Parents shopping online for children of six and up want a toy that guards a bedroom: a robot with the look of a tracked machine that stands watch, notices an intruder, sounds a siren and drives a short way forward. At switch-on it lights up and throws its emblem on a wall. Children will pose its arms, shove it across the floor while it is off, and hold it back while it drives.

We sell from our own web shop. Each toy travels by parcel, and one that arrives broken or comes back with a dead drive costs the margin on several others. It should sell at 25 dollars, which leaves 7 dollars for the packed toy ex works.

| Need | Target or limit |
|---|---|
| Volume | 100,000 a year |
| Size, standing, arms lowered | at most 90 deep, 145 wide, 170 mm high |
| Mass with cells | at most 300 g |
| Supply | 4.5 V from replaceable household cells, up to 2.7 W during the run |
| Floor and speed | dry, hard indoor floor; at least 0.25 m/s |
| Watch | notices a person crossing 1 to 3 m ahead |
| Emblem | legible on a wall 1 m away in a dim room |
| Arms | turned by hand, stay where put; each bears a 90 N pull, down at the upper arm or outward at the hand |
| Pushed by hand, off | either way, with 50 N pressing down, no damage |
| Held back while driving | no damage; runs again after a rest |
| Cells | reached only with a tool, with no fastener left loose; a reversed cell does no harm |
| Parcel | works after 0.9 m drops in its carton |
| Standards | ASTM F963, EN 71, EN IEC 62115 |

**Design reasoning**

**What the floor and the child ask for**

The run itself is easy. The hard cases are hands: 50 N pressing down while the toy is shoved, and 90 N on an arm. The cost aim rules out anything the child won't notice, so I start with the tracks.

Running tracks would need two belts and at least four turning wheels. Rigid track pods with two hidden wheels look the same from above and need one axle. As the toy only runs forward, one motor does it; a second one for steering buys nothing in the brief. So the robot stands on two 29 mm tyres in the noses of the pods and on a third point under the tail, 43 mm behind.

I expect the tail to carry about half the weight, 1.3 N. With a friction of 0.7 the tyres then pass on 1.3 × 0.7 × 14.5 = 13 mN m. A plain skid at 0.3 would eat 1.3 × 0.3 × 14.5 = 6 of that. A 5 mm roller on a 1.5 mm pin takes about 1, so it earns its two pieces. Driving the front wheels also means that a hard start unloads the tyres and they slip; it can't throw the robot on its back.

**Where the cells go**

4.5 V means three alkaline cells. AA cells weigh about 35 g more than AAA for the three and would use up the whole mass allowance, so AAA it is. Low down would be best for balance, but the base is 41.6 mm wide inside and a cell is 44.5 long. Lengthwise they would have to lie above the motor, where the base screw and the motor wires pass. They stand upright in the back, across chest and head, behind one door. The centre of mass is higher than I like; the motor lies low to offset it.

The door hooks in with two tongues and closes with one M2.5 screw, kept in it by a nylon washer. The contacts are stock slide-in plates, cheaper than our own stamping tools. Cheeks stand 0.5 mm beyond each plus pad: the pip of a cell passes between them, a flat end doesn't.

**A gearbox that can be pushed backwards**

A size 130 motor, pulsed to 10,000 rpm, gives 0.6 mN m. Four spur stages (12:29, 10:29 twice, 10:26) make 53 to 1: 189 rpm at the axle, or 0.29 m/s. At 66% efficiency the axle gets 0.6 × 53 × 0.66 = 21 mN m, more than the tyres can pass on. Three stages would do with 40-tooth wheels almost 21 mm across; I prefer one more small gear, as the largest is then 15 mm and the case fits the closed base between the pods.

With 50 N on the tyres a shove could put 50 × 0.7 × 14.5 = 508 mN m into the axle. So the third gear slips. Four sprung acetal arms sit slack in 16 notches of a nylon wheel and let go at about 40 mN m, which is 100 at the axle and half as much again as the motor's stall. The last teeth then see 100 / 6.5 = 15.4 N, about 21 MPa over their 4.8 mm face with a form factor of 0.3. A clutch at the motor would sit behind all the step-up, where friction could lock the train first.

The other abuse is a stalled motor. It draws 0.85 A, and its resettable fuse trips at 0.7. A series diode keeps a pushed motor from feeding the board.

The steel axle runs in the moulded bushes of a two-piece acetal case. The middle gears turn on bought 1.5 mm pins. Gears are acetal or nylon, paired unlike where I can; the two compound gears share one mould and so run acetal on acetal.

**Arms that get pulled**

A screwed shoulder works loose as it turns. Instead each arm carries a 14 mm peg with an 18.4 mm flange, trapped between the body shells as they close. An O-ring squeezed between flange and wall holds the pose. An arm of about 14 g, even with its weight at the claw tips, needs 0.014 × 9.81 × 72 = 10 mN m; I estimate 235 from the ring, but anything from 16 to 810 over the tolerances.

The outward pull acts 72 mm from the shoulder: 90 × 72 = 6,480 N mm. If the hollow neck (14 outside, 8 inside, modulus 240 mm³) took it all, that would be 27 MPa. The 0.7 mm fillets at its ends nearly double this to about 50, more than ABS bears without yielding. The wall round the bore is thickened to 3.4 mm.

**Face, light and sound**

A pyroelectric sensor behind a Fresnel cap notices a moving warm body and draws under 1 mA. An active beam would draw more and also see furniture.

The large eye is the projector: LED, film slide and a lens of 15 mm focal length. The slide lies 15.3 mm behind the middle of the lens, so the picture is sharp at 15 × 15.3 / 0.3 = 765 mm. On a wall at 1 m the 6.4 mm pupil blurs it by 6.4 × (1000/765 − 1) = 2 mm, on a picture some 220 mm wide. I leave out a focus adjustment. The front shell is unpigmented ABS, so two LEDs on the main board light the chest without a window. A 27 mm speaker sits behind seven slots in the belly.

**Making 100,000**

At this volume every rigid plastic piece is injection moulded: ABS for body, arms and base, acetal and nylon for gearbox, wheels and roller, TPE for the tyres. Main walls are 1.6 to 2 mm, 1.2 in the gearcase, with draft from 0.6 degrees on ribs to 1.5 on the skins. The body parts front from back in one plane, which also gives half bores for the shoulders and a notch for the waist. The pods are drawn along their treads, so 35 ribs need no slide. The base halves do need side slides, for the bosses that carry the pods. Film slide and foam pad are die cut. The axle is headed from wire, as turning 66 mm of 3.2 mm bar down to 2 wastes time and steel.

**Wires, assembly and service**

Twelve thin wires run to switch, board and devices, and none crosses a moving joint. The five plugs on the main board all differ, so no lead can be swapped. The motor wires climb through the hollow spigot of the waist.

The gearcase is filled from one side, lidded, and the wheels are pressed on. The base closes round it; pods and discs follow. Rear and top discs share the pod screws; the front discs have a tyre behind them, so they are cemented. Face, speaker and board go into the front shell, then the flange of the base, held by two screws, and the arms. Four screws close the back. The supply wires have a loop, so the back can be laid aside for repair.

**Check against the brief**

The model still lacks two changes named below: the stronger body shells and peg necks at the shoulders, and the controller's gentle start.

- Size: met, about 77 × 128 × 152 mm over treads and forearms, within 90 × 145 × 170.
- Mass: met, 265 g of at most 300.
- Supply: met in the steady run, where 0.35 A motor, 0.2 speaker and 0.03 lamps make 2.6 W of the 2.7; missed at the start for now. A start on full pulses briefly draws over 1 A in all, which is above the limit. So the controller must lengthen the motor's pulses step by step at each start and keep the motor under 2.7 / 4.5 − 0.23 = 0.37 A; the robot then gets away a little more slowly. Only a motor that is held fast draws more, until its fuse trips.
- Speed: met, 0.29 m/s on hard floor against the 0.25 asked. The tail boss clears the floor by only 0.6 mm, so this is no toy for carpet.
- Watch and emblem: range, brightness and sharpness to be tested; 0.1 mm in the place of lens or slide shifts the focus a good deal.
- Arms: friction to be tested, given its spread. The 90 N pull is missed for now: the pegs may yield at their fillets, and the body shells may yield beside the bores and where the lip between them ends, the front or the rear one depending on how the arm is turned. Both need more wall or ribs there, and the pegs a stouter neck with larger fillets to match, before the moulds are cut; how much has to be worked out, and it may cost sink marks on the skin. The pull is then to be tested on first mouldings.
- Pushing: to be tested, above all the clutch torque. With all 50 N on one tyre the axle sees 51 × 3.7 / 0.785 = 240 MPa, reversed at every turn; its fatigue strength, knurls included, has yet to be worked out.
- Held back: not shown. The fuse opens on a stall at full pulses, but shortened pulses or worn cells may keep the current under 0.7 A. That current and the motor's heat over a run must be worked out first; then to be tested.
- Cells: tool access, captive screw and reversal guard met by layout.
- Parcel drops and standards: to be tested.
- Volume: met by the moulded and headed pieces: 2,000 hours a year leave 72 s for each toy, and moulds for such thin walls cycle in about 30.
- Cost: not costed; pieces, assembly and packing are to be priced against the 7 dollars before release. One motor, rigid tracks, stock contacts, a shared compound gear and arms without shoulder screws serve it.

design.py (build123d, millimetres) builds the pieces and their assembly, and ends with product, the parts list, where each made piece names the folder of its shop programs. Its other words: bodies: what moves as one, the first standing still; joins: how the copies of a body hold; joints: a tree, each at 0 in the pose drawn; holds_by: the pair that keeps a setting, or hand, or load; stops: copies that meet at the end of a range; couples: gears, screws, belts and cables; rolls: how it runs on the floor; cables: drawn only; order: each copy with the way it comes from, and how far; show: about six seconds of the product at work; along: threaded on before the wire is fixed; yearly: how many are made in a year; spec: the ratings, loads, sizes and flows of such a product; turn: leaves its place by turning; drives: what moves each axis; tools: tool points with their payload. Part 1 of 3:

FILE: design.py
"""It faces -x; its left side is -y; the shells part at x = 0."""
import math
from bisect import bisect
from functools import cache
from itertools import accumulate

from build123d import *


# Every moulding is drawn with its pull along its own z, and placed on one of two planes.
FRONTAL = Plane.YZ  # x across, y up, z to the rear
SIDE = Plane.XZ  # x to the rear, y up, z to the left
FRONT, REAR = -1, 1
OUTER, INNER = 1, -1

# Moulding
WALL = 2.0
THIN = 1.6
RIB = 1.2
DRAFT = 0.6
SKIN_DRAFT, POCKET_DRAFT = 1.5, 1
SHUT_DRAFT = 3  # on the edges of openings in which steel shuts on steel
COVE, SMALL_COVE = WALL / 2, RIB / 2  # radii of inside corners
GATE_ROOM, GATE_ROOM_WIDE, GATE_ROOM_HIGH = 0.6, 3, 1.2  # for the vestige of a gate
GAP, CHAMFER = 0.2, 0.3
SHELL_SCREW, SMALL_SCREW, SWITCH_SCREW = 2.6, 2.3, 2
PILOT = {SHELL_SCREW: 2.2, SMALL_SCREW: 1.9, SWITCH_SCREW: 1.6}  # at the mouth
CLEAR = {SHELL_SCREW: 2.8, SMALL_SCREW: 2.5, SWITCH_SCREW: 2.2}
BOSS = {SHELL_SCREW: 5.4, SMALL_SCREW: 4.8, SWITCH_SCREW: 4.4}

# Corners of the sculpted sections: (inset from the side, height), both in parts of the section's depth
ROUND = ((0, 0.3), (0.1, 0.68), (0.36, 0.95), (0.75, 1))
OVAL = ((0, 0.25), (0.12, 0.58), (0.4, 0.86), (0.8, 0.98))
SOFT = ((0, 0.4), (0, 0.7), (0.08, 0.98), (0.4, 1))
CRISP = ((0, 0.5), (0, 0.84), (0, 1), (0.14, 1))

# Body. Rows: height, half width, depth to the rear, depth to the front
HEAD = [(100, 36, 22.2, 12), (105, 37.5, 22.2, 16.5), (109, 38.3, 22.2, 19.3), (114, 38.9, 22.2, 21.2), (122, 39.2, 22.2, 21.5), (128, 39.1, 22.2, 21.5),
        (136, 38, 21.5, 21), (142.5, 35.5, 19.2, 18.3), (147.7, 31.8, 14.4, 13.4), (150.5, 28, 8.5, 8), (151.7, 24.5, 2.5, 2.5)]
CHEST = [(62, 43.2, 37.2, 41), (80, 43.2, 37.2, 32.4), (95, 43.2, 37.2, 25.2), (101, 43.2, 37, 22.2), (107, 43.2, 35.2, 18.7), (114.5, 43.1, 30.5, 13.2),
         (119.3, 42.9, 24.5, 8.5), (121.8, 42.5, 18.5, 5.4), (123.3, 41.7, 11, 3.3), (123.9, 40.4, 5, 1.8)]
BELLY = [(65.6, 33, 14.2, 18), (66.5, 34.8, 15.8, 19.8), (68.5, 35.8, 16.6, 21.3), (74, 36.9, 18.3, 26), (77, 38, 20.2, 29), (80, 39.6, 22.6, 32.4),
         (86, 43.2, 27.8, 39), (95.3, 48, 37.2, 49), (128, 64, 70, 84)]
WAIST = [(48.5, 20.5, 17.3, 23.4), (49.4, 22.6, 19.2, 25), (51.8, 24.6, 20.7, 25.9), (55, 25.8, 21, 26), (59, 26.2, 21, 26), (62, 26.4, 21, 26),
         (64.5, 27.2, 21, 26), (68, 28.8, 21.1, 26), (74, 28.8, 21.4, 26), (85, 27, 21.8, 26)]
# corner and bow of the face, for the rear and for the front
HEAD_FORM = ((ROUND, 0), (ROUND, 0))
CHEST_FORM = ((CRISP, 0.17), (SOFT, 0.02))
BELLY_FORM = ((CRISP, 0.24), (SOFT, 0.02))
WAIST_FORM = ((ROUND, 0.58), (OVAL, 0.08))
LIP, LIP_IN, REBATE_IN = 1.2, 1.1, 0.95
SHOULDER_WALL, SHOULDER_ZONE, SHOULDER_RAMP, WAIST_FLOOR = 3.4, 10, (0.5, 2), 3
SHELL_SCREWS = [(side * x, y) for x, y in ((32.8, 126.6), (28.9, 73.2)) for side in (-1, 1)]
WELL, WELL_FLOOR, POST_TOP = 5.4, 4.8, 2.8
GRILLE_WIDE, GRILLE_FOOT, GRILLE_EAVE, GRILLE_TOP, GRILLE_PROUD = 27.4, 51.5, 71, 75.5, 0.8
SLOTS, SLOT_PITCH, SLOT_WIDE, SLOT_FOOT, SLOT_TOP, SLOT_ARCH = 7, 3.6, 1.9, 54, 73, 0.38
GLOW_AT, GLOW_LEAN, GLOW_R, GLOW_DEEP = (0, 93, -26.1), 25.6, 10, 0.6

# Battery bay and door, for three AAA cells (IEC LR03: 10.5 x 44.5)
DOOR_WIDE, DOOR_FOOT, DOOR_TOP, DOOR_TAB, DOOR_SCREW = 40.4, 76.7, 132.5, 8, 137.4
SCOOP_Y, SCOOP_D = 139.2, 9.8  # room for a fingernail round the tab
TAB_SEAT, TAB_FACE, NUT_SEAT, NUT_FLATS, NUT_HIGH = 16.3, 17.8, 14.3, 5.1, 2
NUT_BOSS_END, STAKE_D, STAKE_BORE, STAKE_HEAD = 11.7, 7.6, 3.6, 0.3  # the rim that is staked over the nut
KEEPER_D, KEEPER = 5, 0.5  # the washer that keeps the screw in the door
TONGUE_X, TONGUE_WIDE, TONGUE_BACK, TONGUE_LONG, TONGUE, GUSSET = 6.2, 7, 15.8, 3.2, 2.2, 4.3
TONGUE_ROOM, CATCH = TONGUE_WIDE / 2 + 0.5, TONGUE_BACK + TONGUE + 0.1
SILL, SILL_HIGH = 15, 4.5  # the ledge is cut down here, so that the foot of the door can swing
BAY_WIDE, BAY_FOOT, BAY_TOP, BAY_FLOOR = 37, 78.7, 130.3, 5.1
CELL_D, CELL_LONG, CELL_PITCH, CELL_DEPTH = 10.3, 44.3, 12, 10.3
DIVIDER, DIVIDER_TOP, CELL_RIBS = 1.4, CELL_DEPTH + 2, (BAY_FOOT + 9, BAY_TOP - 9)
CONTACT, CONTACT_WIDE, CONTACT_HIGH, TAIL_WIDE, TAIL_LONG = 0.3, 10, 9, 2.4, 5  # stock slide-in contacts for AAA cells
PLUS_PAD, PLUS_PAD_WIDE = 1.2, 4
# The cheeks stand 0.5 beyond the plus pad: the pip of a cell (3.8 across, 0.8 long or more) passes between them, its flat end doesn't.
CHEEK, CHEEK_GAP, CHEEK_TOP, GROOVE, NIB, NIB_WIDE = CONTACT + PLUS_PAD + 0.5, 4.5, 11, 0.5, 0.7, 2.6
SPRING_D, SPRING_TIP, SPRING_WIRE, SPRING_FREE = 7, 3.4, 0.5, 9  # the tip lies within the 4.3 of an LR03's minus contact
SPRING_LONG = BAY_TOP - BAY_FOOT - 2 * CONTACT - PLUS_PAD - CELL_LONG

# Switch
SWITCH_Y, SWITCH_TRAVEL, KNOB_WIDE, KNOB_HIGH, KNOB_TOP = 66, 4, 7.6, 7.4, 23.2
KNOB_RIBS, KNOB_PITCH, KNOB_CORNER = 7, 1, 0.8
SWITCH_PAD, SWITCH_SEAT, SWITCH_HOLES, SWITCH_PLATE, LEVER, OVERTRAVEL = 17.4, 11.4, 19, 0.6, 3, 0.35

# Face
FACE_Y, FACE_WIDE, FACE_HIGH, FACE_FIELD, FACE_RIM = 125.3, 58, 24.5, -22.5, -23.7
FACE_SEAT, TUBE_SEAT, FACE_BOSS = -14, -10, 5.2
EYE, EYE_R, EYE_TIP, PUPIL = (10, 123.3), 14.2, -32.8, 6.4
SENSOR, DOME_D, DOME_TIP = (-16, 125.6), 9.6, -29
BUTTON, BUTTON_D = (-8, 131.8), 5.4
FACE_SCREWS = [(side * 25.2, FACE_Y) for side in (-1, 1)]
LENS_D, LENS_SEAT, LENS_RIM, LENS_CROWN, SLIDE_SEAT, FILM, LAMP_SEAT = 9, -29.8, 1, 0.32, -14, 0.2, -5.9
TUBE_SCREWS = [(EYE[0], EYE[1] + side * 9.8) for side in (-1, 1)]
CAN_D, CAN_FLANGE, CAN_FLANGE_HIGH, CAN_SEAT, SPACER = 8.2, 9.2, 0.5, -16, 1.5  # TO-5 can on its insulating pad
SENSOR_BOARD, SENSOR_BOARD_AT, SENSOR_SEAT = (18, 18), (-13, FACE_Y), CAN_SEAT + SPACER
SENSOR_SCREWS = [(-7.2, FACE_Y + side * 5.8) for side in (-1, 1)]

# Speaker and main board
SPEAKER_Y, SPEAKER_D, SPEAKER_SEAT, SPEAKER_RIM, SPEAKER_HIGH, MAGNET_D = 67.5, 27, -17.5, 2.4, 4.6, 14
FOAM, FOAM_SQUEEZED = 3, 2
CLAMP_SEAT = SPEAKER_SEAT + SPEAKER_HIGH + FOAM_SQUEEZED
CLAMP_SCREWS = [(side * 19, SPEAKER_Y) for side in (-1, 1)]
BOARD, BOARD_Y, BOARD_SEAT, LAMINATE = (46, 30), 91, -6.6, 1.2
BOARD_SCREWS = [(-9, 102), (9, 86.5)]
CHEST_LEDS = [(-4, 95), (4, 95)]
# Side-entry sockets of each series: pitch, depth, height, width beyond the last pole, legs behind the mouth, hole in the board, amperes
SERIES = {"JST EH": (2.5, 8.2, 4.2, 2.5, 6.7, 1, 3), "JST PH": (2, 7.6, 4.8, 1.95, 6.25, 0.75, 2), "Molex PicoBlade": (1.25, 5.5, 3.5, 1.5, 4.45, 0.5, 1)}
# Edge, height, series, poles. No two are alike, so that leads can't be swapped; the projector's middle pole is empty
SOCKETS = {"input": (1, 81.5, "JST EH", 2), "speaker": (1, 91, "Molex PicoBlade", 2), "projector": (1, 100.5, "Molex PicoBlade", 3), "motor": (-1, 83, "JST PH", 2), "sensor": (-1, 98, "JST PH", 3)}
PLUG_PROUD = 2

# Arms. Rows: station, from, to, depth outward, depth inward
SHOULDER, ARM_SEAM, ARM_WALL = (0, 110), 47.7, 1.6
UPPER_ARM = [(84, -8, 2, 5, 1.8), (86.6, -11.5, 5.4, 9, 3.2), (90, -12.9, 8.3, 10.2, 4), (95, -14, 11.5, 11.1, 4.1), (101, -14.5, 14.4, 11.6, 4.1), (107, -13.9, 16.1, 11.6, 4.1),
             (111, -12.5, 16.3, 9.9, 4.1), (115.5, -10, 15, 6.2, 4.1), (118.8, -7.5, 11.8, 3.7, 3.8), (120.5, -5, 7, 2.2, 2.6)]
ELBOW, ELBOW_LEAN, FOREARM_LEAN = (-4, 82.5), -11, -38
ELBOW_BAND = [(-6.6, -1, 6, 5, 1.5), (-5.2, -6, 8.4, 8.8, 2.8), (-3, -9.3, 9.7, 10.8, 3.5), (0, -10.4, 10.1, 11.3, 3.7), (3, -10.5, 9.4, 11, 3.6), (5.5, -9.2, 6.5, 9.4, 2.9), (7.4, -5, 3, 5, 1.5)]
FOREARM = [(-39, -7.5, -0.5, 7, 1.8), (-37.5, -10, 2.6, 11.5, 3.4), (-34, -11.3, 7, 14.2, 5.4), (-28, -11.8, 11.8, 15.4, 7.4), (-21, -11.7, 13.6, 15.8, 8.8), (-13, -10.3, 12.8, 14.2, 6.6),
           (-7, -8.6, 10.8, 11.4, 4), (-2, -7, 7.6, 8, 2.8), (3, -5, 5, 6, 2)]
UPPER_ARM_FORM = ((OVAL, 0.05), (SOFT, 0))
ELBOW_FORM = FOREARM_FORM = ((ROUND, 0.12), (ROUND, 0.08))
PAD = [(-6.2, 126), (-6.2, 115.6), (5.5, 113), (10.5, 110.2), (14.2, 112.5), (14.6, 126)]
PAD_PROUD = 0.7
PLATE, PLATE_PROUD = [(-15, 0), (1.9, 0), (2, -10), (2.8, -18), (4.9, -35), (-15, -35)], 0.4  # on the front of the forearm, in its frame
ELBOW_PEAK = [(1, -6, 5, 10), (4, -6.5, 5.5, 11.1), (6.2, -3.6, 2.8, 11), (8.2, -0.9, 0.1, 10.4)]
# Claws, in the forearm's frame: root, tip, width, height above the seam of the arm. They are hollow ends of the arm's halves.
FINGERS = [((-10.5, -31.2), (-8.2, -44.8), 7.2, 13.4), ((-4.6, -31.6), (-0.8, -46.6), 7.6, 15.8), ((2.2, -32.6), (6, -44.6), 8, 15)]
THUMB = ((-7, -25), (-7.6, -39.1), 6.4, 7.4)
CLAW_SHAPE = ((0, 0.1, 0.8), (0.04, 0.32, 0.92), (0.18, 0.6, 1), (0.4, 0.9, 0.97), (0.62, 1, 0.86), (0.84, 0.84, 0.62), (0.96, 0.48, 0.34), (1, 0.16, 0.12))  # length, width, height
CLAW_FORM = ((SOFT, 0.1), (ROUND, 0.1))
KNUCKLES, CLAW_RISE, PALM = -39.3, 42, 2.8  # beyond the knuckles the seam climbs to the tips; the inner half closes the fingers with this depth
WRIST, WRIST_WIDE, WRIST_HIGH = (-3, -30.5), 5.6, 10
ARM_PIN, FOREARM_PIN, ARM_PIN_D, ARM_POST_D, ARM_RIB = (-0.5, 96), (0, -21), 2.6, 4.8, 1
PEG_D, PEG_BORE, PEG_FILLET, PEG_FLANGE, PEG_FLANGE_LONG, RING_CORD, RING_SQUEEZED = 14, 8, 0.7, 18.4, 2.6, 1.5, 1.2
PEG_PAD, PEG_ROOT, PEG_ROOT_TOP = 19, 12.4, 2.6

# Base and track pods. Discs: x, z, radius of the track round each
FRONT_DISC, REAR_DISC, TOP_DISC = (-24, 19, 14.3), (18.7, 19, 14.3), (9, 40.8, 11.9)
TRACK = [FRONT_DISC, REAR_DISC, TOP_DISC]
BASE_PROFILE = [(-24, 18.5, 14.5), (0, 18.2, 14.5), (18.7, 18.4, 14.4), (9, 40.8, 11.6)]
LARGE_DISC, SMALL_DISC = 25.2, 20.4
BASE_HALF, DECK, NECK_HALF, NECK_DEEP = 22.8, WAIST[0][0], 21.5, 24
SPIGOT_WIDE, SPIGOT_DEEP, FLANGE, FLANGE_TOP, CRADLES = 22, 8, 3, 53.8, (6, 15)
BASE_SCREW, BASE_JOINT, BASE_WELL = (0, 37.7), -6, 5.6
WAIST_SCREWS, LUG = [(side * 17, 55.6) for side in (-1, 1)], 2.4
SKID_X, SKID_D, SKID_FOOT = 19, 14, 0.6
ROLLER_D, ROLLER_WIDE, ROLLER_HUB, ROLLER_POCKET, ROLLER_PIN = 5, 6.4, 3, 7.4, 12  # in the underside of the skid boss
POD_IN, POD_PANEL, POD_RIM, POD_OUT, POD_WALL = 23, 37, 39.4, 41, 1.8
TREADS, TREAD_R, TREAD_START = 35, 1.45, (-22.8, 4.7)
POD_PEG, POD_BOSS, POD_BOSS_TIP, HUB_SEAT, HUB_D = (-8, 35), 6, 31, 33, 7.8
WHEEL_ARCH = (-14, 21.6)
POD_BEVEL = [(48.4, POD_IN), (55, 27.2)]
HATCH_AT, HATCH, HATCH_BUTTON = (-2.4, 19.9), (9.8, 20.8), (-2.4, 14.4)
ROLLERS = [(-17.7, 34, 3.6), (-4.9, 41.4, 3.4), (20.7, 34.6, 4.8)]

# Drive: 12 to 29, 10 to 29 twice and 10 to 26 teeth, 53 to 1. With the motor pulsed to 10,000 rpm the wheels turn at 189 rpm, 0.29 m/s.
TYRE_D, RIM_D, WHEEL_IN, WHEEL_OUT = 29, 25, 27, 34.4
AXLE, AXLE_D, AXLE_HALF, AXLE_POINT = (FRONT_DISC[0], TYRE_D / 2), 2, 33, 0.3
GEAR_SEAT_D, COLLAR_D, COLLAR, PIN_D, PIN_LONG = 2.4, 3.2, 0.7, 1.5, 14
MODULE, MOTOR_PINION, PINION, WHEEL, AXLE_WHEEL, SHIFT, BACKLASH, ROOT_FILLET = 0.5, 12, 10, 29, 26, 0.3, 0.08, 0.15


def beside(at, teeth_in_mesh, angle):
    """The centre of a gear that meshes with the one at this place."""
    centres = MODULE * teeth_in_mesh / 2
    return at[0] + centres * math.cos(math.radians(angle)), at[1] + centres * math.sin(math.radians(angle))


THIRD = beside(AXLE, AXLE_WHEEL + PINION, 65)
SECOND = beside(THIRD, WHEEL + PINION, -35)
FIRST = beside(SECOND, WHEEL + PINION, 23)
MOTOR = beside(FIRST, WHEEL + MOTOR_PINION, 0)
MOTOR_D, MOTOR_FLATS, MOTOR_LONG, MOTOR_SHAFT = 20, 15, 25, 9.5  # size 130
CASE_WALL, CASE_SEAM, CASE_ROOF, CASE_WELL, BUSH_D, BUSH_END = 1.2, 8, 19, 3.1, 6, 27.5
FIN, FIN_R, FIN_END = 1, 5, BASE_HALF - WALL - 0.5
GEAR_ROOM, AXLE_ROOM, PINION_ROOM, CUP_ROOM = 8, 7.15, 3.7, 10.7
GEAR_TOP, GEAR_STEP, COMPOUND_WIDE, COMPOUND_LONG, PINION_LONG, END_PLAY = 18.4, 2.8, 2, 5.6, 5, 0.2
AXLE_GEAR_FOOT, AXLE_GEAR_WIDE = 4.1, 4.8
# Slip clutch in the third gear: four arms, two of each hand, lie slack in the notches of the wheel and press with 2.5 N each as they lift 0.25.
# It slips either way at 40 mN m, which is 100 at the axle and half as much again as the motor's stall; a pushed toy then puts 16 N on the last teeth.
CLUTCH_TOP, CLUTCH_WEB, CLUTCH_WIDE, CLUTCH_FOOT, CLUTCH_JOURNAL = 13, 0.9, 2.4, 3.9, 3.8
CLUTCH_R, NOTCHES, NOTCH, CLUTCH_PLAY, CLUTCH_ARM, CLUTCH_SPOKE, CLUTCH_SPLIT = 5, 16, 0.4, 0.15, 0.9, 1.8, 0.6
JOURNAL_TOP, THRUST_D, THRUST_R = CLUTCH_TOP + 2 * END_PLAY, 1.8, 3.8
# Each gear pin: its place, its foot, and the two ends of its gear
GEAR_PINS = [(FIRST, 5.2, GEAR_TOP - COMPOUND_LONG, GEAR_TOP), (SECOND, 5.2, GEAR_TOP - GEAR_STEP - COMPOUND_LONG, GEAR_TOP - GEAR_STEP), (THIRD, 1, CLUTCH_FOOT, JOURNAL_TOP)]
PIN_BOSS = 3.4
CASE_SCREWS = [(-31, 23.5), (MOTOR[0] + 13, MOTOR[1])]
PRESS, RUN, TYRE_STRETCH = 0.03, 0.2, 0.3


# ---------------------------------------------------------------- sculpted bodies

def smooth(rows, count):
    """Rows at even steps, on curves that pass through the given ones and never overshoot them."""
    steps = [math.hypot(b[0] - a[0], max(abs(v - u) for u, v in zip(a[1:], b[1:]))) for a, b in zip(rows, rows[1:])]
    rates = [[(v - u) / h for u, v in zip(a, b)] for a, b, h in zip(rows, rows[1:], steps)]
    slopes = [rates[0], *([2 * p * q / (p + q) if p * q > 0 else 0 for p, q in zip(a, b)] for a, b in zip(rates, rates[1:])), rates[-1]]
    run, out = [0, *accumulate(steps)], []
    for i in range(count):
        k = min(bisect(run, s := run[-1] * i / (count - 1)), len(steps)) - 1
        t, h = (s - run[k]) / steps[k], steps[k]
        out.append([(1 + 2 * t) * (1 - t) ** 2 * a + t * (1 - t) ** 2 * h * p + t * t * (3 - 2 * t) * b + t * t * (t - 1) * h * q
                    for a, b, p, q in zip(rows[k], rows[k + 1], slopes[k], slopes[k + 1])])
    return out


def hollow(rows, wall):
    """The rows of the room that a ball of the wall's radius leaves when it rolls over the inside."""
    stations = [row[0] for row in rows]

    def size(y, column):
        k = min(max(bisect(stations, y), 1), len(rows) - 1)
        a, b = rows[k - 1], rows[k]
        return a[column] + (b[column] - a[column]) * (y - a[0]) / (b[0] - a[0])

    ball = [(wall * math.sin(math.radians(a)), wall * math.cos(math.radians(a))) for a in range(-90, 91, 6)]
    first, last = stations[0] + wall, stations[-1] - wall
    places = [first + (last - first) * (1 - math.cos(math.pi * k / 60)) / 2 for k in range(61)]
    room = [[y, *(way * min(way * size(y + along, column) - across for along, across in ball) for column, way in ((1, -1), (2, 1), (3, 1)))] for y in places]
    return [row for row in room if row[3] > 0.8 and row[2] - row[1] > 2]


def cross_section(y, x0, x1, depth, corner, bow, side, tilt, past):
    """Half a section at station y, from x0 over the bowed face to x1. Its sides lean in by the draft; it starts past the parting."""
    middle, half, lean = (x0 + x1) / 2, (x1 - x0) / 2, math.tan(math.radians(SKIN_DRAFT))
    unit = min(depth, 0.7 * half / corner[-1][0])
    flank = [(half - inset * unit, high) for inset, high in corner]
    flank += [(flank[-1][0] * 0.6, 1), (flank[-1][0] * 0.2, 1)]
    flank = [(half, -past)] + [(x, depth * high * (1 - bow * (x / half) ** 2)) for x, high in flank]
    poles = [Vector(middle + way * x * (1 - z * min(lean / half, 0.4 / depth)), y - tilt * lean * z, side * z) for way in (1, -1) for x, z in flank[::way]]
    spans = len(poles) - 3
    return Edge.make_bspline(poles, [0, 0, 0, *range(spans + 1), spans, spans, spans], 3)


def sculpt(rows, form, side, wall=0.0, sections=22):
    """The half of a body on that side of z = 0, lofted along y; with a wall, the room inside it, which reaches past the parting."""
    rows = smooth(rows, 200 if wall else sections)
    rows = [[*row[:3], row[3 + (side < 0)]] for row in rows]
    if wall:
        rows = smooth(hollow(rows, wall), sections)
    corner, bow = form[side < 0]
    arches = [cross_section(*row, corner, bow, side, 2 * k / (sections - 1) - 1, wall) for k, row in enumerate(rows)]
    return Solid.make_loft([Wire([arch, Edge.make_line(arch @ 1, arch @ 0)]) for arch in arches])


def trunk(rows, form, side, wall=0.0, sections=22):
    return sculpt([(y, -half, half, rear, front) for y, half, rear, front in rows], form, side, wall, sections)


@cache
def body(side, wall=0.0, cove=0.0):
    """Head, chest, belly and waist of the front or the rear shell; a cove rounds the crease between chest and belly."""
    with BuildPart() as half:
        add(trunk(CHEST, CHEST_FORM, side, wall, 30))
        add(trunk(BELLY, BELLY_FORM, side, wall, 40), mode=Mode.INTERSECT)
        if cove:
            fillet(max(half.edges(), key=lambda edge: side * (edge @ 0.5).Z), cove)
        add(trunk(HEAD, HEAD_FORM, side, wall))
        add(trunk(WAIST, WAIST_FORM, side, wall))
    return half.part


def along_forearm(shape):
    return shape.moved(Location((*ELBOW, 0), FOREARM_LEAN))


def seam_height(y, blend=0.0):
    """The seam of an arm is flat as far as the knuckles; a blend rounds the corner there."""
    return (KNUCKLES - y + math.hypot(KNUCKLES - y, blend)) / 2 * math.tan(math.radians(CLAW_RISE))


def under_seam(grow=0.0):
    """What lies on the inner side of the seam of an arm, at the hand and in the forearm's frame."""
    return wedge([(-20, grow), (KNUCKLES, grow), (-52, seam_height(-52) + grow), (-120, seam_height(-52) + grow), (-120, -40), (-20, -40)], -100, 100)


def claw_place(root, tip, *_):
    return Location((*root, 0), math.degrees(math.atan2(tip[1] - root[1], tip[0] - root[0])) - 90)


def claw_rows(root, tip, wide, high):
    """The claw's back falls to the seam at its tip."""
    low = seam_height(tip[1]) + 0.5
    return [(t * math.dist(root, tip), -w * wide / 2, w * wide / 2, *2 * [low + h * (high - low)]) for t, w, h in CLAW_SHAPE]


def finger(sizes, side):
    """The outer or the inner half of a finger, which reaches past the seam."""
    place, sections = claw_place(*sizes), []
    for y, x0, x1, top, _ in smooth(claw_rows(*sizes), 18):
        seam = seam_height((place * Pos(0, y)).position.Y, 2)
        depth = top - seam if side == OUTER else PALM * math.sqrt((x1 - x0) / sizes[2])
        arch = cross_section(y, x0, x1, depth, *CLAW_FORM[side < 0], side, 0, 1.5).moved(Pos(0, 0, seam))
        sections.append(Wire([arch, Edge.make_line(arch @ 1, arch @ 0)]))
    return Solid.make_loft(sections).moved(place)


@cache
def arm(side, wall=0.0):
    """Upper arm, elbow band, forearm and claws of the outer or the inner half of the left arm."""
    with BuildPart() as forearm:
        if not wall:
            for sizes in FINGERS:
                add(finger(sizes, side))
            add(under_seam(), mode=Mode.SUBTRACT if side == OUTER else Mode.INTERSECT)
        add(sculpt(FOREARM, FOREARM_FORM, side, wall))
        for sizes in [THUMB] if side == INNER else FINGERS if wall else []:
            add(sculpt(claw_rows(*sizes), CLAW_FORM, side, wall, 14).moved(claw_place(*sizes)))
        if wall and side == OUTER:  # the hollow of each finger opens into that of the forearm
            for root, tip, *_ in FINGERS:
                add(strip(tuple(Vector(root) * 0.55 + Vector(tip) * 0.45)[:2], WRIST, WRIST_WIDE - 2 * wall, -1, WRIST_HIGH - wall, SKIN_DRAFT))
    with BuildPart() as half:
        add(sculpt(UPPER_ARM, UPPER_ARM_FORM, side, wall))
        add(sculpt(ELBOW_BAND, ELBOW_FORM, side, wall, 14).moved(Location((*ELBOW, 0), ELBOW_LEAN)))
        add(along_forearm(forearm.part))
    return half.part


def belt(wheels, grow=0.0):
    """The outline of a belt round circles (x, y, r), listed anticlockwise."""
    pairs = list(zip(wheels, wheels[1:] + wheels[:1]))
    ways = [math.atan2(b[1] - a[1], b[0] - a[0]) - math.acos((a[2] - b[2]) / math.dist(a[:2], b[:2])) for a, b in pairs]
    on = lambda wheel, way: (wheel[0] + (wheel[2] + grow) * math.cos(way), wheel[1] + (wheel[2] + grow) * math.sin(way))
    edges = []
    for k, (a, b) in enumerate(pairs):
        leave = ways[(k + 1) % len(pairs)]
        edges += [Edge.make_line(on(a, ways[k]), on(b, ways[k])), Edge.make_three_point_arc(on(b, ways[k]), on(b, ways[k] + (leave - ways[k]) % math.tau / 2), on(b, leave))]
    return Face(Wire(edges))


def pin(at, d, z0, z1, draft=DRAFT):
    """A round boss or core pin of diameter d at z0, which narrows toward z1 (widens, if the draft is negative)."""
    place, long = Plane((*at, z0), x_dir=(1, 0, 0), z_dir=(0, 0, z1 - z0)), abs(z1 - z0)
    return Solid.make_cone(d / 2, d / 2 - long * math.tan(math.radians(draft)), long, place) if draft else Solid.make_cylinder(d / 2, long, place)


def bar(x0, x1, y0, y1, z0, z1, draft=DRAFT):
    """A rib or pocket that spans x0 to x1 and y0 to y1 at z0, and narrows toward z1 (widens, if the draft is negative)."""
    lean = abs(z1 - z0) * math.tan(math.radians(draft))
    (x0, x1), (y0, y1) = sorted((x0, x1)), sorted((y0, y1))
    return Solid.make_loft([Wire.make_polygon([(x0 + s, y0 + s, z), (x1 - s, y0 + s, z), (x1 - s, y1 - s, z), (x0 + s, y1 - s, z)]) for z, s in ((z0, 0), (z1, lean))], ruled=True)


def lead_in(at, d, z, way):
    """The chamfer at the mouth of a bore that starts at z and runs that way."""
    return pin(at, d + 2 * CHAMFER, z, z + way * (CHAMFER + 0.1), 45)


def pointed(at, d, z0, z1, point=0.5):
    """A drafted pin whose end is chamfered."""
    start = z1 - math.copysign(point, z1 - z0)
    r = d / 2 - abs(start - z0) * math.tan(math.radians(DRAFT))
    return turned([(0, z0), (d / 2, z0), (r, start), (r - 0.8 * point, z1), (0, z1)]).moved(Pos(*at))


def pointed_bar(x0, x1, y0, y1, z0, z1, draft=DRAFT, point=0.6):
    """A drafted rib whose end is chamfered."""
    start = z1 - math.copysign(point, z1 - z0)
    lean = abs(start - z0) * math.tan(math.radians(draft))
    steps = ((z0, 0), (start, lean), (z1, lean + 0.8 * point))
    return Solid.make_loft([Wire.make_polygon([(x0 + s, y0 + s, z), (x1 - s, y0 + s, z), (x1 - s, y1 - s, z), (x0 + s, y1 - s, z)]) for z, s in steps], ruled=True)


def strip(a, b, wide, z0, z1, draft=DRAFT):
    """A rib or slot from one place to another."""
    return bar(0, math.dist(a, b), -wide / 2, wide / 2, z0, z1, draft).moved(Location((*a, 0), math.degrees(math.atan2(b[1] - a[1], b[0] - a[0]))))


def wedge(profile, x0, x1):
    """A profile of (y, z) points, drawn from x0 to x1."""
    return Solid.extrude(Face(Wire.make_polygon([(x0, y, z) for y, z in profile])), (x1 - x0, 0, 0))


def layer(z0, z1):
    return bar(-100, 100, -20, 200, z0, z1, 0)


def turned(profile):
    """A solid of revolution about z from (radius, height) points; a triple of points is an arc."""
    with BuildPart() as part:
        with BuildSketch(Plane.XZ):
            with BuildLine():
                runs = [run if isinstance(run[0], tuple) else (run,) for run in profile]
                for run, following in zip(runs, runs[1:] + runs[:1]):
                    if len(run) == 3:
                        ThreePointArc(*run)
                    if run[-1] != following[0]:
                        Line(run[-1], following[0])
            make_face()
        revolve(axis=Axis.Z)
    return part.part


# ---------------------------------------------------------------- body shells

def face_outline(grow):
    with BuildSketch() as outline:
        with Locations((0, FACE_Y)):
            SlotOverall(FACE_WIDE + 2 * grow, FACE_HIGH + 2 * grow)
        with Locations(EYE):
            Circle(EYE_R + grow)
    return outline.sketch


def door_outline(grow):
    tab_top = DOOR_SCREW + DOOR_TAB / 2 + 1
    with BuildSketch() as outline:
        with Locations((0, (DOOR_FOOT + DOOR_TOP) / 2)):
            RectangleRounded(DOOR_WIDE + 2 * grow, DOOR_TOP - DOOR_FOOT + 2 * grow, 1 + grow)
        with Locations((0, tab_top - DOOR_TAB)):
            SlotOverall(2 * DOOR_TAB + 2 * grow, DOOR_TAB + 2 * grow, rotation=90)
        fillet(outline.vertices().filter_by_position(Axis.X, -DOOR_TAB, DOOR_TAB).group_by(Axis.Y)[0], 1 - grow)
    return outline.sketch


def seam_openings(side, grow=0.0):
    """The half bores for the shoulder pegs, chamfered at both ends, and the notch for the spigot of the base."""
    r, outer = (PEG_D + GAP) / 2 + grow, CHEST[2][1]
    inner = outer - SHOULDER_WALL
    bore = turned([(0, inner - 2), (r + CHAMFER, inner - 2), (r + CHAMFER, inner), (r, inner + CHAMFER), (r, outer - 2 * CHAMFER), (r + 2 * CHAMFER, outer), (r + 2 * CHAMFER, outer + 3), (0, outer + 3)])
    half = SPIGOT_WIDE / 2 + 0.1 + grow + 3 * math.tan(math.radians(SHUT_DRAFT))
    return [*(bore.moved(Plane((0, SHOULDER[1], 0), x_dir=(0, 0, -side), z_dir=(way, 0, 0)).location) for way in (-1, 1)),
            bar(-half, half, DECK - 2, FLANGE_TOP, -side * 3, side * (SPIGOT_DEEP + 0.1 + grow), SHUT_DRAFT)]


def tie(at, z0, z1):
    """The rib that ties a screw post to the side wall."""
    return bar(at[0], at[0] + math.copysign(12, at[0]), at[1] - RIB / 2, at[1] + RIB / 2, z0, z1, -DRAFT)


def shoulder_zones(grow=0.0):
    """Here the shells meet flat, without lip or rebate."""
    return [bar(way * 34, way * 50, SHOULDER[1] - SHOULDER_ZONE - grow, SHOULDER[1] + SHOULDER_ZONE + grow, -1, 2 * LIP, 0) for way in (-1, 1)]


def thick_walls(side):
    """The walls that carry the arms, with a ramp at the seam that squeezes the O-ring as it passes."""
    inner, (ramp, ramp_long) = CHEST[2][1] - SHOULDER_WALL, SHOULDER_RAMP
    profile = [(inner + ramp, -3), (inner + ramp, 0), (inner, ramp_long), (inner - 38 * math.tan(math.radians(DRAFT)), 40), (50, 40), (50, -3)]
    zone = bar(-60, 60, SHOULDER[1] - SHOULDER_ZONE, SHOULDER[1] + SHOULDER_ZONE, -side * 3, side * 40, -DRAFT)
    return [Solid.extrude(Face(Wire.make_polygon([(way * x, 0, side * z) for x, z in profile])), (0, 200, 0)) & zone for way in (-1, 1)]


def shell_room(side):
    """The room inside a shell, above the floor that carries the base."""
    with BuildPart() as room:
        add(body(side, WALL, COVE))
        add(bar(-40, 40, 30, DECK + WAIST_FLOOR - 3 * math.tan(math.radians(SKIN_DRAFT)), -side * 3, side * 40, -SKIN_DRAFT), mode=Mode.SUBTRACT)
        fillet(room.edges(Select.NEW).filter_by(lambda edge: side * (edge @ 0.5).Z > 0), COVE)
    return room.part


@cache
def make_front_shell():
    """Unpigmented ABS, which lets the light of the chest LEDs through."""
    with BuildPart() as room:
        add(shell_room(FRONT))
        with BuildSketch(Plane.XY.offset(FACE_SEAT + WALL)):  # walls and ledge of the pocket for the face plate
            add(face_outline(THIN))
        extrude(amount=-12, taper=-DRAFT, mode=Mode.SUBTRACT)
        fillet(room.edges(Select.NEW), COVE)
        add(thick_walls(FRONT), mode=Mode.SUBTRACT)
        add([pin(at, BOSS[SHELL_SCREW], 3, -34, -DRAFT) for at in SHELL_SCREWS], mode=Mode.SUBTRACT)
        add([tie(at, -1, -34) for at in SHELL_SCREWS], mode=Mode.SUBTRACT)
        for places, seat in ((WAIST_SCREWS, -LUG), (BOARD_SCREWS, BOARD_SEAT), (CLAMP_SCREWS, CLAMP_SEAT)):
            add([pin(at, BOSS[SMALL_SCREW], seat, -36, -DRAFT) for at in places], mode=Mode.SUBTRACT)
        with BuildPart(mode=Mode.SUBTRACT):  # arch that seats the speaker
            add(pin((0, SPEAKER_Y), SPEAKER_D + 3, SPEAKER_SEAT + SPEAKER_RIM, -36, -DRAFT))
            add(pin((0, SPEAKER_Y), SPEAKER_D + GAP, SPEAKER_SEAT, 0, -DRAFT), mode=Mode.SUBTRACT)
            add(pin((0, SPEAKER_Y), SPEAKER_D - 1.6, SPEAKER_SEAT, -37), mode=Mode.SUBTRACT)
            add(bar(-20, 20, 40, SPEAKER_Y - 2, 0, -37), mode=Mode.SUBTRACT)
        fillet(room.edges(Select.NEW).filter_by(lambda edge: math.dist(tuple(edge @ 0.5)[:2], (0, SPEAKER_Y)) > SPEAKER_D / 2 + 1), SMALL_COVE)
        for x in (-1.5 * SLOT_PITCH, 1.5 * SLOT_PITCH):  # ribs under its lower rim
            add(bar(x - 0.55, x + 0.55, 45, SPEAKER_Y - 11, SPEAKER_SEAT, -30, -DRAFT), mode=Mode.SUBTRACT)
    with BuildPart() as grille:
        with BuildSketch(Plane.XY.offset(-15)):
            with BuildLine():
                half = GRILLE_WIDE / 2
                FilletPolyline((-half, GRILLE_EAVE), (-half, GRILLE_FOOT), (half, GRILLE_FOOT), (half, GRILLE_EAVE), radius=2)
                ThreePointArc((half, GRILLE_EAVE), (0, GRILLE_TOP), (-half, GRILLE_EAVE))
            make_face()
        extrude(amount=15, dir=(0, 0, -1), taper=1)
        add(trunk(WAIST, WAIST_FORM, FRONT).moved(Pos(0, 0, -GRILLE_PROUD)), mode=Mode.INTERSECT)
    with BuildPart() as shell:
        add(body(FRONT))
        add((body(REAR, LIP_IN) & layer(0, LIP)) - shoulder_zones(1))
        add(grille.part)
        add(room.part, mode=Mode.SUBTRACT)
        add([pointed(at, BOSS[SHELL_SCREW] - 0.1, 0, POST_TOP) for at in SHELL_SCREWS])  # these find the rear shell before the lip does
        with BuildSketch(Plane.XY.offset(FACE_SEAT)):  # pocket for the face plate
            add(face_outline(0.1))
        extrude(amount=-12, taper=-DRAFT, mode=Mode.SUBTRACT)
        chin = EYE[1] - EYE_R  # a groove under the eye clears the gate of the face plate
        add(bar(EYE[0] - GATE_ROOM_WIDE / 2, EYE[0] + GATE_ROOM_WIDE / 2, chin - GATE_ROOM, chin + 1, FACE_SEAT, FACE_SEAT - 12, -DRAFT), mode=Mode.SUBTRACT)
        with BuildSketch(Plane.XY.offset(FACE_SEAT)):  # window in its ledge
            add(face_outline(-THIN))
            with Locations(FACE_SCREWS):
                Circle(FACE_BOSS / 2 + 0.1, mode=Mode.SUBTRACT)
                Circle(CLEAR[SMALL_SCREW] / 2)
        extrude(amount=WALL, mode=Mode.SUBTRACT)
        with BuildSketch(Plane.XY.offset(SPEAKER_SEAT - 1)):  # sound slots
            for k in range(-(SLOTS // 2), SLOTS // 2 + 1):
                top = SLOT_TOP - SLOT_ARCH * k * k
                with Locations((k * SLOT_PITCH, (SLOT_FOOT + top) / 2)):
                    SlotOverall(top - SLOT_FOOT, SLOT_WIDE - 0.1, rotation=90)
        extrude(amount=-11, taper=-DRAFT, mode=Mode.SUBTRACT)
        with Locations(Location(GLOW_AT, (180 + GLOW_LEAN, 0, 0))):  # the emblem on the chest, as two thinned rings round a button
            add(turned([(0, 2), (0, -0.1), (2.4, -0.1), (3.2, -GLOW_DEEP), (4.8, -GLOW_DEEP), (5.4, -0.15), (6, -0.15), (6.6, -GLOW_DEEP), (GLOW_R - 1, -GLOW_DEEP), (GLOW_R + 2, 2)]), mode=Mode.SUBTRACT)
        add(seam_openings(FRONT), mode=Mode.SUBTRACT)
        add([pin(at, PILOT[SHELL_SCREW], POST_TOP, -15 if at[1] > BOARD_Y else -18) for at in SHELL_SCREWS], mode=Mode.SUBTRACT)
        for places, seat, floor in ((WAIST_SCREWS, -LUG, -15), (BOARD_SCREWS[:1], BOARD_SEAT, -19), (BOARD_SCREWS[1:], BOARD_SEAT, -24), (CLAMP_SCREWS, CLAMP_SEAT, -18.2)):
            add([pin(at, PILOT[SMALL_SCREW], seat, floor) for at in places], mode=Mode.SUBTRACT)
    return shell.part


@cache
def ledge():
    """What lies under the door."""
    return body(REAR, WALL, COVE).moved(Pos(0, 0, -0.05))


# The ends of the bay: the wall, the way into the bay, and which cells have their plus end there
BAY_ENDS = [(BAY_FOOT, 1, [0]), (BAY_TOP, -1, [-1, 1])]
CONTACT_FOOT, CONTACT_TOP = CELL_DEPTH - CONTACT_HIGH / 2, CELL_DEPTH + CONTACT_HIGH / 2


def cheeks(wall, way, plus):
    """The ribs at an end of the bay: the plates slide down in grooves behind them, and their ramps lead the cells in."""
    with BuildPart() as ribs:
        add(wedge([(wall + way * y, z) for y, z in ((-1, BAY_FLOOR), (CHEEK + 0.05, BAY_FLOOR), (CHEEK, CHEEK_TOP - 2), (CHEEK - 1, CHEEK_TOP), (-1, CHEEK_TOP))], -BAY_WIDE, BAY_WIDE))
        for k in (-1, 0, 1):
            half = (CHEEK_GAP if k in plus else SPRING_D + 0.6) / 2
            add(bar(k * CELL_PITCH - half, k * CELL_PITCH + half, wall - 3, wall + 3, BAY_FLOOR, CHEEK_TOP + 1, -DRAFT), mode=Mode.SUBTRACT)
        for first, last in ((0, way), (-way, -way)):  # the bridge and the terminal
            (x0, x1), half = sorted((first * CELL_PITCH, last * CELL_PITCH)), CONTACT_WIDE / 2 + 0.1
            add(bar(x0 - half, x1 + half, wall - way * 2, wall + way * GROOVE, CONTACT_FOOT, CHEEK_TOP + 1, -DRAFT), mode=Mode.SUBTRACT)
    return ribs.part


def cell_guide(way, y):
    """A rib on a side wall of the bay, ramped at its top, that keeps the pip of an outer cell between its cheeks."""
    face, back = 1.5 * CELL_PITCH - DIVIDER / 2, BAY_WIDE / 2 + 1
    ramp = Wire.make_polygon([(way * x, y - RIB, z) for x, z in ((face - 1, 0), (face - 1, DIVIDER_TOP - 2), (back, DIVIDER_TOP + 3), (back, 0))])
    return bar(way * face, way * back, y - DIVIDER / 2, y + DIVIDER / 2, BAY_FLOOR, DIVIDER_TOP + 3) & Solid.extrude(Face(ramp), (0, 2 * RIB, 0))


def nib(wall, way, k):
    """The ramp that a plate snaps under, and that lifts a cell over the plate's edge."""
    z = CONTACT_TOP + 0.1
    profile = [(-RIB, z - 1), (-0.2, z - 1), (-0.2, z), (NIB, z), (NIB, z + 0.2), (-0.2, TAB_SEAT), (-RIB, TAB_SEAT)]
    return wedge([(wall + way * y, z) for y, z in profile], k * CELL_PITCH - NIB_WIDE / 2, k * CELL_PITCH + NIB_WIDE / 2)


def nib_window(wall, way, k, top, behind=0.0):
    """The tapered window under a nib, from the floor up to that height; it also lets a terminal's tag through."""
    x, sections = k * CELL_PITCH, []
    for z in (0, top):
        lean = (CONTACT_TOP + 0.1 - z) * math.tan(math.radians(SHUT_DRAFT))
        half, back, front = NIB_WIDE / 2 + 0.1 + lean, wall - way * behind, wall + way * (RIB + lean)
        sections.append(Wire.make_polygon([(x - half, back, z), (x + half, back, z), (x + half, front, z), (x - half, front, z)]))
    return Solid.make_loft(sections, ruled=True)


def catch(x, z0, z1):
    """The flat under the skin that a tongue of the door hooks behind."""
    return bar(x - TONGUE_ROOM + 0.25, x + TONGUE_ROOM - 0.25, DOOR_FOOT - TONGUE_LONG - 0.6, DOOR_FOOT, z0, z1, 0)


def nut_pocket(z0, z1):
    """For an ISO 4032 M2.5 nut."""
    with BuildPart() as pocket:
        with BuildSketch(Plane.XY.offset(z0)):
            with Locations((0, DOOR_SCREW)):
                RegularPolygon(NUT_FLATS / 2, 6, major_radius=False)
        extrude(amount=z1 - z0)
    return pocket.part

@cache
def moulded_rear_shell():
    """Without the rim round the nut."""
    back = BAY_FLOOR - THIN
    with BuildPart() as room:
        add(shell_room(REAR))
        with BuildPart(mode=Mode.SUBTRACT):  # walls of the bay, notched where the door's tongues hook under two flat catches
            add(bar(-DOOR_WIDE / 2 - RIB, DOOR_WIDE / 2 + RIB, DOOR_FOOT - RIB, DOOR_TOP + RIB, back, 40, -DRAFT))
            add([bar(x - TONGUE_ROOM, x + TONGUE_ROOM, DOOR_FOOT - 5, DOOR_FOOT + 0.3, 0, 22) for x in (-TONGUE_X, TONGUE_X)], mode=Mode.SUBTRACT)
        fillet(room.edges(Select.NEW).filter_by(lambda edge: (edge @ 0.5).Y > DOOR_FOOT + 1), COVE)
        add([catch(x, CATCH, 22) for x in (-TONGUE_X, TONGUE_X)], mode=Mode.SUBTRACT)
        add(thick_walls(REAR), mode=Mode.SUBTRACT)
        add([pin(at, WELL + 2 * RIB, -3, 26, -DRAFT) for at in SHELL_SCREWS], mode=Mode.SUBTRACT)
        add([tie(at, LIP + 1, 26) for at in SHELL_SCREWS], mode=Mode.SUBTRACT)
        with BuildPart(mode=Mode.SUBTRACT):  # pad under the door's tab, and the boss for its nut
            add(bar(-SCOOP_D / 2 - THIN, SCOOP_D / 2 + THIN, DOOR_TOP, SCOOP_Y + SCOOP_D / 2 + THIN, NUT_SEAT + 0.3, 26, -DRAFT))
            add(pin((0, DOOR_SCREW), STAKE_D + 1, NUT_BOSS_END, 20, -DRAFT))
        add(bar(-10, 10, SWITCH_Y - 5.5, SWITCH_Y + 5.5, SWITCH_PAD, 24, -DRAFT), mode=Mode.SUBTRACT)
        add([pin((way * SWITCH_HOLES / 2, SWITCH_Y), BOSS[SWITCH_SCREW], SWITCH_SEAT, 24, -DRAFT) for way in (-1, 1)], mode=Mode.SUBTRACT)
    with BuildPart() as door_recess:
        with BuildSketch(Plane.XY.offset(SILL)):
            add(door_outline(GAP - 0.05))
        extrude(amount=25, taper=-DRAFT)
        add(pin((0, SCOOP_Y), SCOOP_D, SILL, 30, -DRAFT))
        with BuildPart(mode=Mode.SUBTRACT):
            add(ledge())
            add(bar(-DOOR_TAB, DOOR_TAB, DOOR_TOP - 3, DOOR_TOP + 20, TAB_SEAT, 30, 0), mode=Mode.SUBTRACT)
            add(bar(-DOOR_TAB, DOOR_TAB, DOOR_TOP - 3, DOOR_TOP + 20, 0, TAB_SEAT, 0))
            add([bar(way * (TONGUE_X - TONGUE_ROOM), way * DOOR_WIDE, DOOR_FOOT - 5, DOOR_FOOT + SILL_HIGH, SILL, 30, -DRAFT) for way in (-1, 1)], mode=Mode.SUBTRACT)
    with BuildPart() as bay:
        add(bar(-BAY_WIDE / 2, BAY_WIDE / 2, BAY_FOOT, BAY_TOP, BAY_FLOOR, 40, -DRAFT))
        fillet(bay.edges().filter_by(lambda edge: abs((edge @ 0.5).X) > CELL_PITCH and (edge @ 0.5).Z < 30), COVE)
        for way in (-1, 1):  # dividers
            add(bar((way * CELL_PITCH - DIVIDER) / 2, (way * CELL_PITCH + DIVIDER) / 2, BAY_FOOT + 4, BAY_TOP - 4, BAY_FLOOR, DIVIDER_TOP), mode=Mode.SUBTRACT)
        fillet(bay.edges().filter_by_position(Axis.X, -CELL_PITCH, CELL_PITCH).filter_by(Axis.Y).group_by(Axis.Z)[0], SMALL_COVE)
        add([cheeks(*end) for end in BAY_ENDS], mode=Mode.SUBTRACT)
        add([cell_guide(way, y) for way in (-1, 1) for y in CELL_RIBS], mode=Mode.SUBTRACT)
        add([nib_window(wall, way, k, BAY_FLOOR) for wall, way, _ in BAY_ENDS for k in (-1, 0, 1)])
        add([catch(x, SILL, CATCH) for x in (-TONGUE_X, TONGUE_X)])
    with BuildPart() as shell:
        add(body(REAR))
        add((body(REAR, REBATE_IN) & layer(-0.5, LIP)) - shoulder_zones(0.5), mode=Mode.SUBTRACT)
        add(room.part, mode=Mode.SUBTRACT)
        add(door_recess.part, mode=Mode.SUBTRACT)
        add(bay.part, mode=Mode.SUBTRACT)
        add([nib(wall, way, k) for wall, way, _ in BAY_ENDS for k in (-1, 0, 1)])
        add([pin(at, WELL, WELL_FLOOR, 28, -DRAFT) for at in SHELL_SCREWS], mode=Mode.SUBTRACT)
        for at in SHELL_SCREWS:  # sockets for the posts of the front shell
            add([pin(at, CLEAR[SHELL_SCREW], 0, WELL_FLOOR, 0), pin(at, BOSS[SHELL_SCREW] + 0.1, 0, POST_TOP), lead_in(at, BOSS[SHELL_SCREW] + 0.1, LIP, 1)], mode=Mode.SUBTRACT)
        add([pin((0, DOOR_SCREW), CLEAR[SHELL_SCREW], NUT_SEAT, TAB_SEAT, 0), pin((0, DOOR_SCREW), KEEPER_D + 2 * GAP, TAB_SEAT - KEEPER, TAB_SEAT, 0)], mode=Mode.SUBTRACT)
        add(nut_pocket(NUT_BOSS_END, NUT_SEAT), mode=Mode.SUBTRACT)
        reach, high = (KNOB_WIDE + SWITCH_TRAVEL) / 2 + OVERTRAVEL, KNOB_HIGH / 2 + GAP
        add(bar(-reach, reach, SWITCH_Y - high, SWITCH_Y + high, SWITCH_PAD, 24, -DRAFT), mode=Mode.SUBTRACT)
        add(bar(-reach, reach, SWITCH_Y - high, SWITCH_Y + high, SWITCH_PAD + 1.5, 23, -27), mode=Mode.SUBTRACT)
        add([pin((way * SWITCH_HOLES / 2, SWITCH_Y), PILOT[SWITCH_SCREW], SWITCH_SEAT, SWITCH_SEAT + 6) for way in (-1, 1)], mode=Mode.SUBTRACT)
        add(seam_openings(REAR), mode=Mode.SUBTRACT)
    return shell.part


def staked_rim():
    """A hot tool rolls the rim of the pocket over the back of the nut."""
    with BuildPart() as rim:
        add(nut_pocket(NUT_BOSS_END, NUT_SEAT - NUT_HIGH))
        add(pin((0, DOOR_SCREW), STAKE_D, NUT_BOSS_END, NUT_BOSS_END - STAKE_HEAD, 0))
        add(pin((0, DOOR_SCREW), STAKE_BORE, 0, NUT_SEAT, 0), mode=Mode.SUBTRACT)
    return rim.part


def rear_shell_blank():
    """As moulded, with the rim standing."""
    ring = pin((0, DOOR_SCREW), STAKE_D, 0, 1, 0) - nut_pocket(0, 1)
    foot = NUT_BOSS_END - staked_rim().volume / ring.volume
    with BuildPart() as shell:
        add(moulded_rear_shell())
        add(pin((0, DOOR_SCREW), STAKE_D, foot, NUT_BOSS_END, 0) - nut_pocket(0, NUT_SEAT))
    return shell.part


@cache
def make_rear_shell():
    with BuildPart() as shell:
        add(moulded_rear_shell())
        add(staked_rim())
    return shell.part


@cache
def make_battery_door():
    with BuildPart() as inside:  # the room behind the door, less the pad of its tab, two ribs that stiffen the tab and two over the cells
        add(body(REAR, WALL, COVE))
        add(bar(1 - DOOR_TAB, DOOR_TAB - 1, DOOR_SCREW - 3.8, DOOR_TOP + 20, 0, 30, -DRAFT), mode=Mode.SUBTRACT)
        add([bar(way * 2.4, way * (2.4 + RIB), DOOR_TOP - 2, DOOR_SCREW, 0, 30, -DRAFT) for way in (-1, 1)], mode=Mode.SUBTRACT)
        for y in CELL_RIBS:
            add(bar(-BAY_WIDE / 2 + 2, BAY_WIDE / 2 - 2, y - 0.5, y + 0.5, CELL_DEPTH + CELL_D / 2 + 0.3, 40, -DRAFT), mode=Mode.SUBTRACT)
            fillet(inside.edges(Select.NEW).sort_by(SortBy.LENGTH)[-2:], SMALL_COVE)
    with BuildPart() as tongues:  # chamfered, each on a gusset
        top = TONGUE_BACK + TONGUE
        profile = [(0.6 - TONGUE_LONG, TONGUE_BACK), (2, TONGUE_BACK), (GUSSET + 1, top + 4.5), (0.2, top + 4.5), (0.1, top + CHAMFER), (-0.2, top),
                   (0.9 - TONGUE_LONG, top), (-TONGUE_LONG, top - 0.7), (-TONGUE_LONG, TONGUE_BACK + 0.6)]
        for x in (-TONGUE_X, TONGUE_X):
            add(wedge([(DOOR_FOOT + y, z) for y, z in profile], x - TONGUE_WIDE, x + TONGUE_WIDE) & bar(x - TONGUE_WIDE / 2, x + TONGUE_WIDE / 2, 0, DOOR_TOP, TONGUE_BACK, 30, -DRAFT))
        add(body(REAR, WALL / 2), mode=Mode.INTERSECT)
    with BuildPart() as door:
        with BuildSketch(Plane.XY.offset(TAB_SEAT)):
            add(door_outline(0))
        extrude(amount=24, taper=DRAFT)
        add(bar(-BAY_WIDE / 2 + 1, BAY_WIDE / 2 - 1, BAY_FOOT + 6, BAY_TOP - 6, TAB_SEAT - 1, TAB_SEAT, 0))
        add(body(REAR), mode=Mode.INTERSECT)
        fillet(door.edges().filter_by_position(Axis.X, -1, 1).sort_by_distance((0, CHEST[7][0], HEAD[0][2]))[0], COVE)  # where the head meets the hump
        add(inside.part, mode=Mode.SUBTRACT)
        add(tongues.part)
        add(pin((0, DOOR_SCREW), WELL, TAB_FACE, 24, -DRAFT), mode=Mode.SUBTRACT)
        add(pin((0, DOOR_SCREW), CLEAR[SHELL_SCREW], TAB_SEAT, TAB_FACE, 0), mode=Mode.SUBTRACT)
    return door.part


def make_switch_knob():
    flange = SWITCH_PAD - 0.15
    with BuildPart() as knob:
        add(bar(-4.6, 4.6, -5, 5, flange - RIB, flange, 0))
        with BuildSketch(Plane.XY.offset(flange)):
            RectangleRounded(KNOB_WIDE, KNOB_HIGH, KNOB_CORNER)
        extrude(amount=KNOB_TOP - 0.4 - flange, taper=DRAFT)
        with BuildSketch(Plane.XY.offset(KNOB_TOP - 0.4)):  # grip ribs
            with GridLocations(KNOB_PITCH, 0, KNOB_RIBS, 1):
                Rectangle(0.7, KNOB_HIGH - 0.8)
        extrude(amount=0.4, taper=20)
        add(bar(-3, 3, -3, 3, flange - RIB, SWITCH_SEAT + GAP))
        socket = LEVER / 2 + 0.13
        add(bar(-socket, socket, -socket, socket, SWITCH_SEAT, KNOB_TOP - 2.3), mode=Mode.SUBTRACT)
    return knob.part


# ---------------------------------------------------------------- face, projector and speaker

def make_face_plate():
    inner = FACE_FIELD + THIN
    with BuildPart() as plate:
        with BuildSketch(Plane.XY.offset(FACE_SEAT)):
            with Locations((0, FACE_Y)):
                SlotOverall(FACE_WIDE, FACE_HIGH)
        extrude(amount=FACE_RIM - FACE_SEAT, taper=DRAFT)
        fillet(plate.edges().group_by(Axis.Z)[0], 1)
        with BuildSketch(Plane.XY.offset(FACE_FIELD)):  # sunk field inside the rim
            with Locations((0, FACE_Y)):
                SlotOverall(FACE_WIDE - 6, FACE_HIGH - 6)
        extrude(amount=-2, taper=-20, mode=Mode.SUBTRACT)
        add(bar(SENSOR[0], EYE[0], SENSOR[1] - 6, SENSOR[1] - 3.6, FACE_FIELD, FACE_RIM + 0.3, 10))
        add(pin(SENSOR, DOME_D + 3, FACE_FIELD, FACE_RIM - 0.3, 10))
        add(pin((EYE[0] + EYE_R - 2.2, FACE_Y), 6.4, FACE_FIELD, FACE_RIM - 0.3, 10))
        with Locations(BUTTON):
            add(turned([(0, FACE_FIELD), (BUTTON_D / 2, FACE_FIELD), ((BUTTON_D / 2 - 0.1, FACE_RIM + 0.1), (1.7, FACE_RIM - 0.9), (0.6, FACE_RIM - 1.3)), (0, FACE_RIM - 1.3)]))
        with Locations(EYE):  # the large eye
            add(turned([(0, FACE_SEAT), (EYE_R, FACE_SEAT), ((EYE_R - 0.1, -21.5), (12, -27), (7.6, -31)), (7.2, -31.8), ((6.6, -32), (5.6, EYE_TIP), (4.6, -32.4)), (PUPIL / 2, -31.1), (0, -31.1)]))
        with BuildPart(mode=Mode.SUBTRACT):  # the room inside, with the lens socket and the screw bosses
            with BuildSketch(Plane.XY.offset(FACE_SEAT)):
                with Locations((0, FACE_Y)):
                    SlotOverall(FACE_WIDE - 2 * THIN, FACE_HIGH - 2 * THIN)
            extrude(amount=inner - FACE_SEAT, taper=POCKET_DRAFT)
            with Locations(EYE):
                add(turned([(0, FACE_SEAT), (EYE_R - THIN, FACE_SEAT), ((EYE_R - THIN - 0.2, -21.5), (10.7, -26), (7.2, -29.3)), (5.9, -29.6), (5.8, -25), (LENS_D / 2 + 0.55, -25),
                            (LENS_D / 2 + 0.15, -25.5), (LENS_D / 2 + 0.05, LENS_SEAT), (PUPIL / 2, LENS_SEAT), (PUPIL / 2, EYE_TIP), (0, EYE_TIP)]))
            add([pin(at, FACE_BOSS + 1, FACE_SEAT, -32, -DRAFT) for at in TUBE_SCREWS], mode=Mode.SUBTRACT)
            add([pin(at, FACE_BOSS, FACE_SEAT, FACE_FIELD, -DRAFT) for at in FACE_SCREWS], mode=Mode.SUBTRACT)
            add([pin(at, BOSS[SMALL_SCREW], SENSOR_SEAT, FACE_FIELD, -DRAFT) for at in SENSOR_SCREWS], mode=Mode.SUBTRACT)
        add([pointed(at, FACE_BOSS, FACE_SEAT, TUBE_SEAT, CHAMFER) for at in TUBE_SCREWS])  # these lead the plate into the window of its ledge
        add([pin(SENSOR, DOME_D + GAP, inner, FACE_RIM - 1, 0), lead_in(SENSOR, DOME_D + GAP, inner, -1)], mode=Mode.SUBTRACT)
        for places, seat, floor in ((TUBE_SCREWS, TUBE_SEAT, -25), (FACE_SCREWS, FACE_SEAT, -21.2), (SENSOR_SCREWS, SENSOR_SEAT, inner)):
            add([pin(at, PILOT[SMALL_SCREW], seat, floor) for at in places], mode=Mode.SUBTRACT)
    return plate.part


def slide_outline(grow):
    """A disc with a flat, which keeps the picture upright."""
    with BuildSketch() as outline:
        Circle(2.35 + grow)
        with Locations((0, -2 - grow)):
            Rectangle(6, 2, align=(Align.CENTER, Align.MAX), mode=Mode.SUBTRACT)
    return outline.sketch


def make_projector_tube():
    with BuildPart() as tube:
        with BuildSketch(Plane.XY.offset(TUBE_SEAT)):
            SlotCenterToCenter(math.dist(*TUBE_SCREWS), 4.8, rotation=90)
            Circle(5.4)
            with Locations([(0, y - EYE[1]) for _, y in TUBE_SCREWS]):
                Circle(CLEAR[SMALL_SCREW] / 2, mode=Mode.SUBTRACT)
        extrude(amount=THIN)
        add(pointed((0, 0), LENS_D + 0.3, TUBE_SEAT, LENS_SEAT + LENS_RIM + GAP, CHAMFER))
        add(pin((0, 0), 8, TUBE_SEAT + THIN, LAMP_SEAT))
        add(pin((0, 0), PUPIL + GAP, LENS_SEAT + LENS_RIM, SLIDE_SEAT - 1), mode=Mode.SUBTRACT)
        add(pin((0, 0), 3.4, SLIDE_SEAT - 1, SLIDE_SEAT, 0), mode=Mode.SUBTRACT)
        with BuildSketch(Plane.XY.offset(SLIDE_SEAT)):
            add(slide_outline(0.08))
        extrude(amount=0.8, mode=Mode.SUBTRACT)
        add([pin((0, 0), 5.04, SLIDE_SEAT + 0.8, LAMP_SEAT, -DRAFT), lead_in((0, 0), 5.1, LAMP_SEAT, -1)], mode=Mode.SUBTRACT)  # seat for a 5 mm LED, fixed with hot melt
    return tube.part


def make_slide():
    with BuildPart() as film:
        extrude(slide_outline(0), FILM)
    return film.part


def make_speaker_clamp():
    with BuildPart() as clamp:
        with BuildSketch():
            SlotCenterToCenter(math.dist(*CLAMP_SCREWS), 6.4)
            Circle(MAGNET_D / 2 + 1.4)
            with Locations([(x, 0) for x, _ in CLAMP_SCREWS]):
                Circle(CLEAR[SMALL_SCREW] / 2, mode=Mode.SUBTRACT)
        extrude(amount=THIN)
        add(pin((0, 0), MAGNET_D + 2.8, 0, -FOAM_SQUEEZED - 1.5, 1))  # ring that centres the magnet
        add(pin((0, 0), MAGNET_D + GAP, 0, -FOAM_SQUEEZED - 1.5, -1), mode=Mode.SUBTRACT)
    return clamp.part


def make_speaker_pad():
    """Self-adhesive, at its free thickness; the clamp squeezes it by a third."""
    with BuildPart() as pad:
        with BuildSketch():
            Circle(MAGNET_D / 2 - 0.5)
        extrude(amount=FOAM)
    return pad.part


# ---------------------------------------------------------------- boards

def on_board(at, middle):
    """A place in the shells' frame as a board sees it, whose parts face the front."""
    return middle[0] - at[0], at[1] - middle[1]
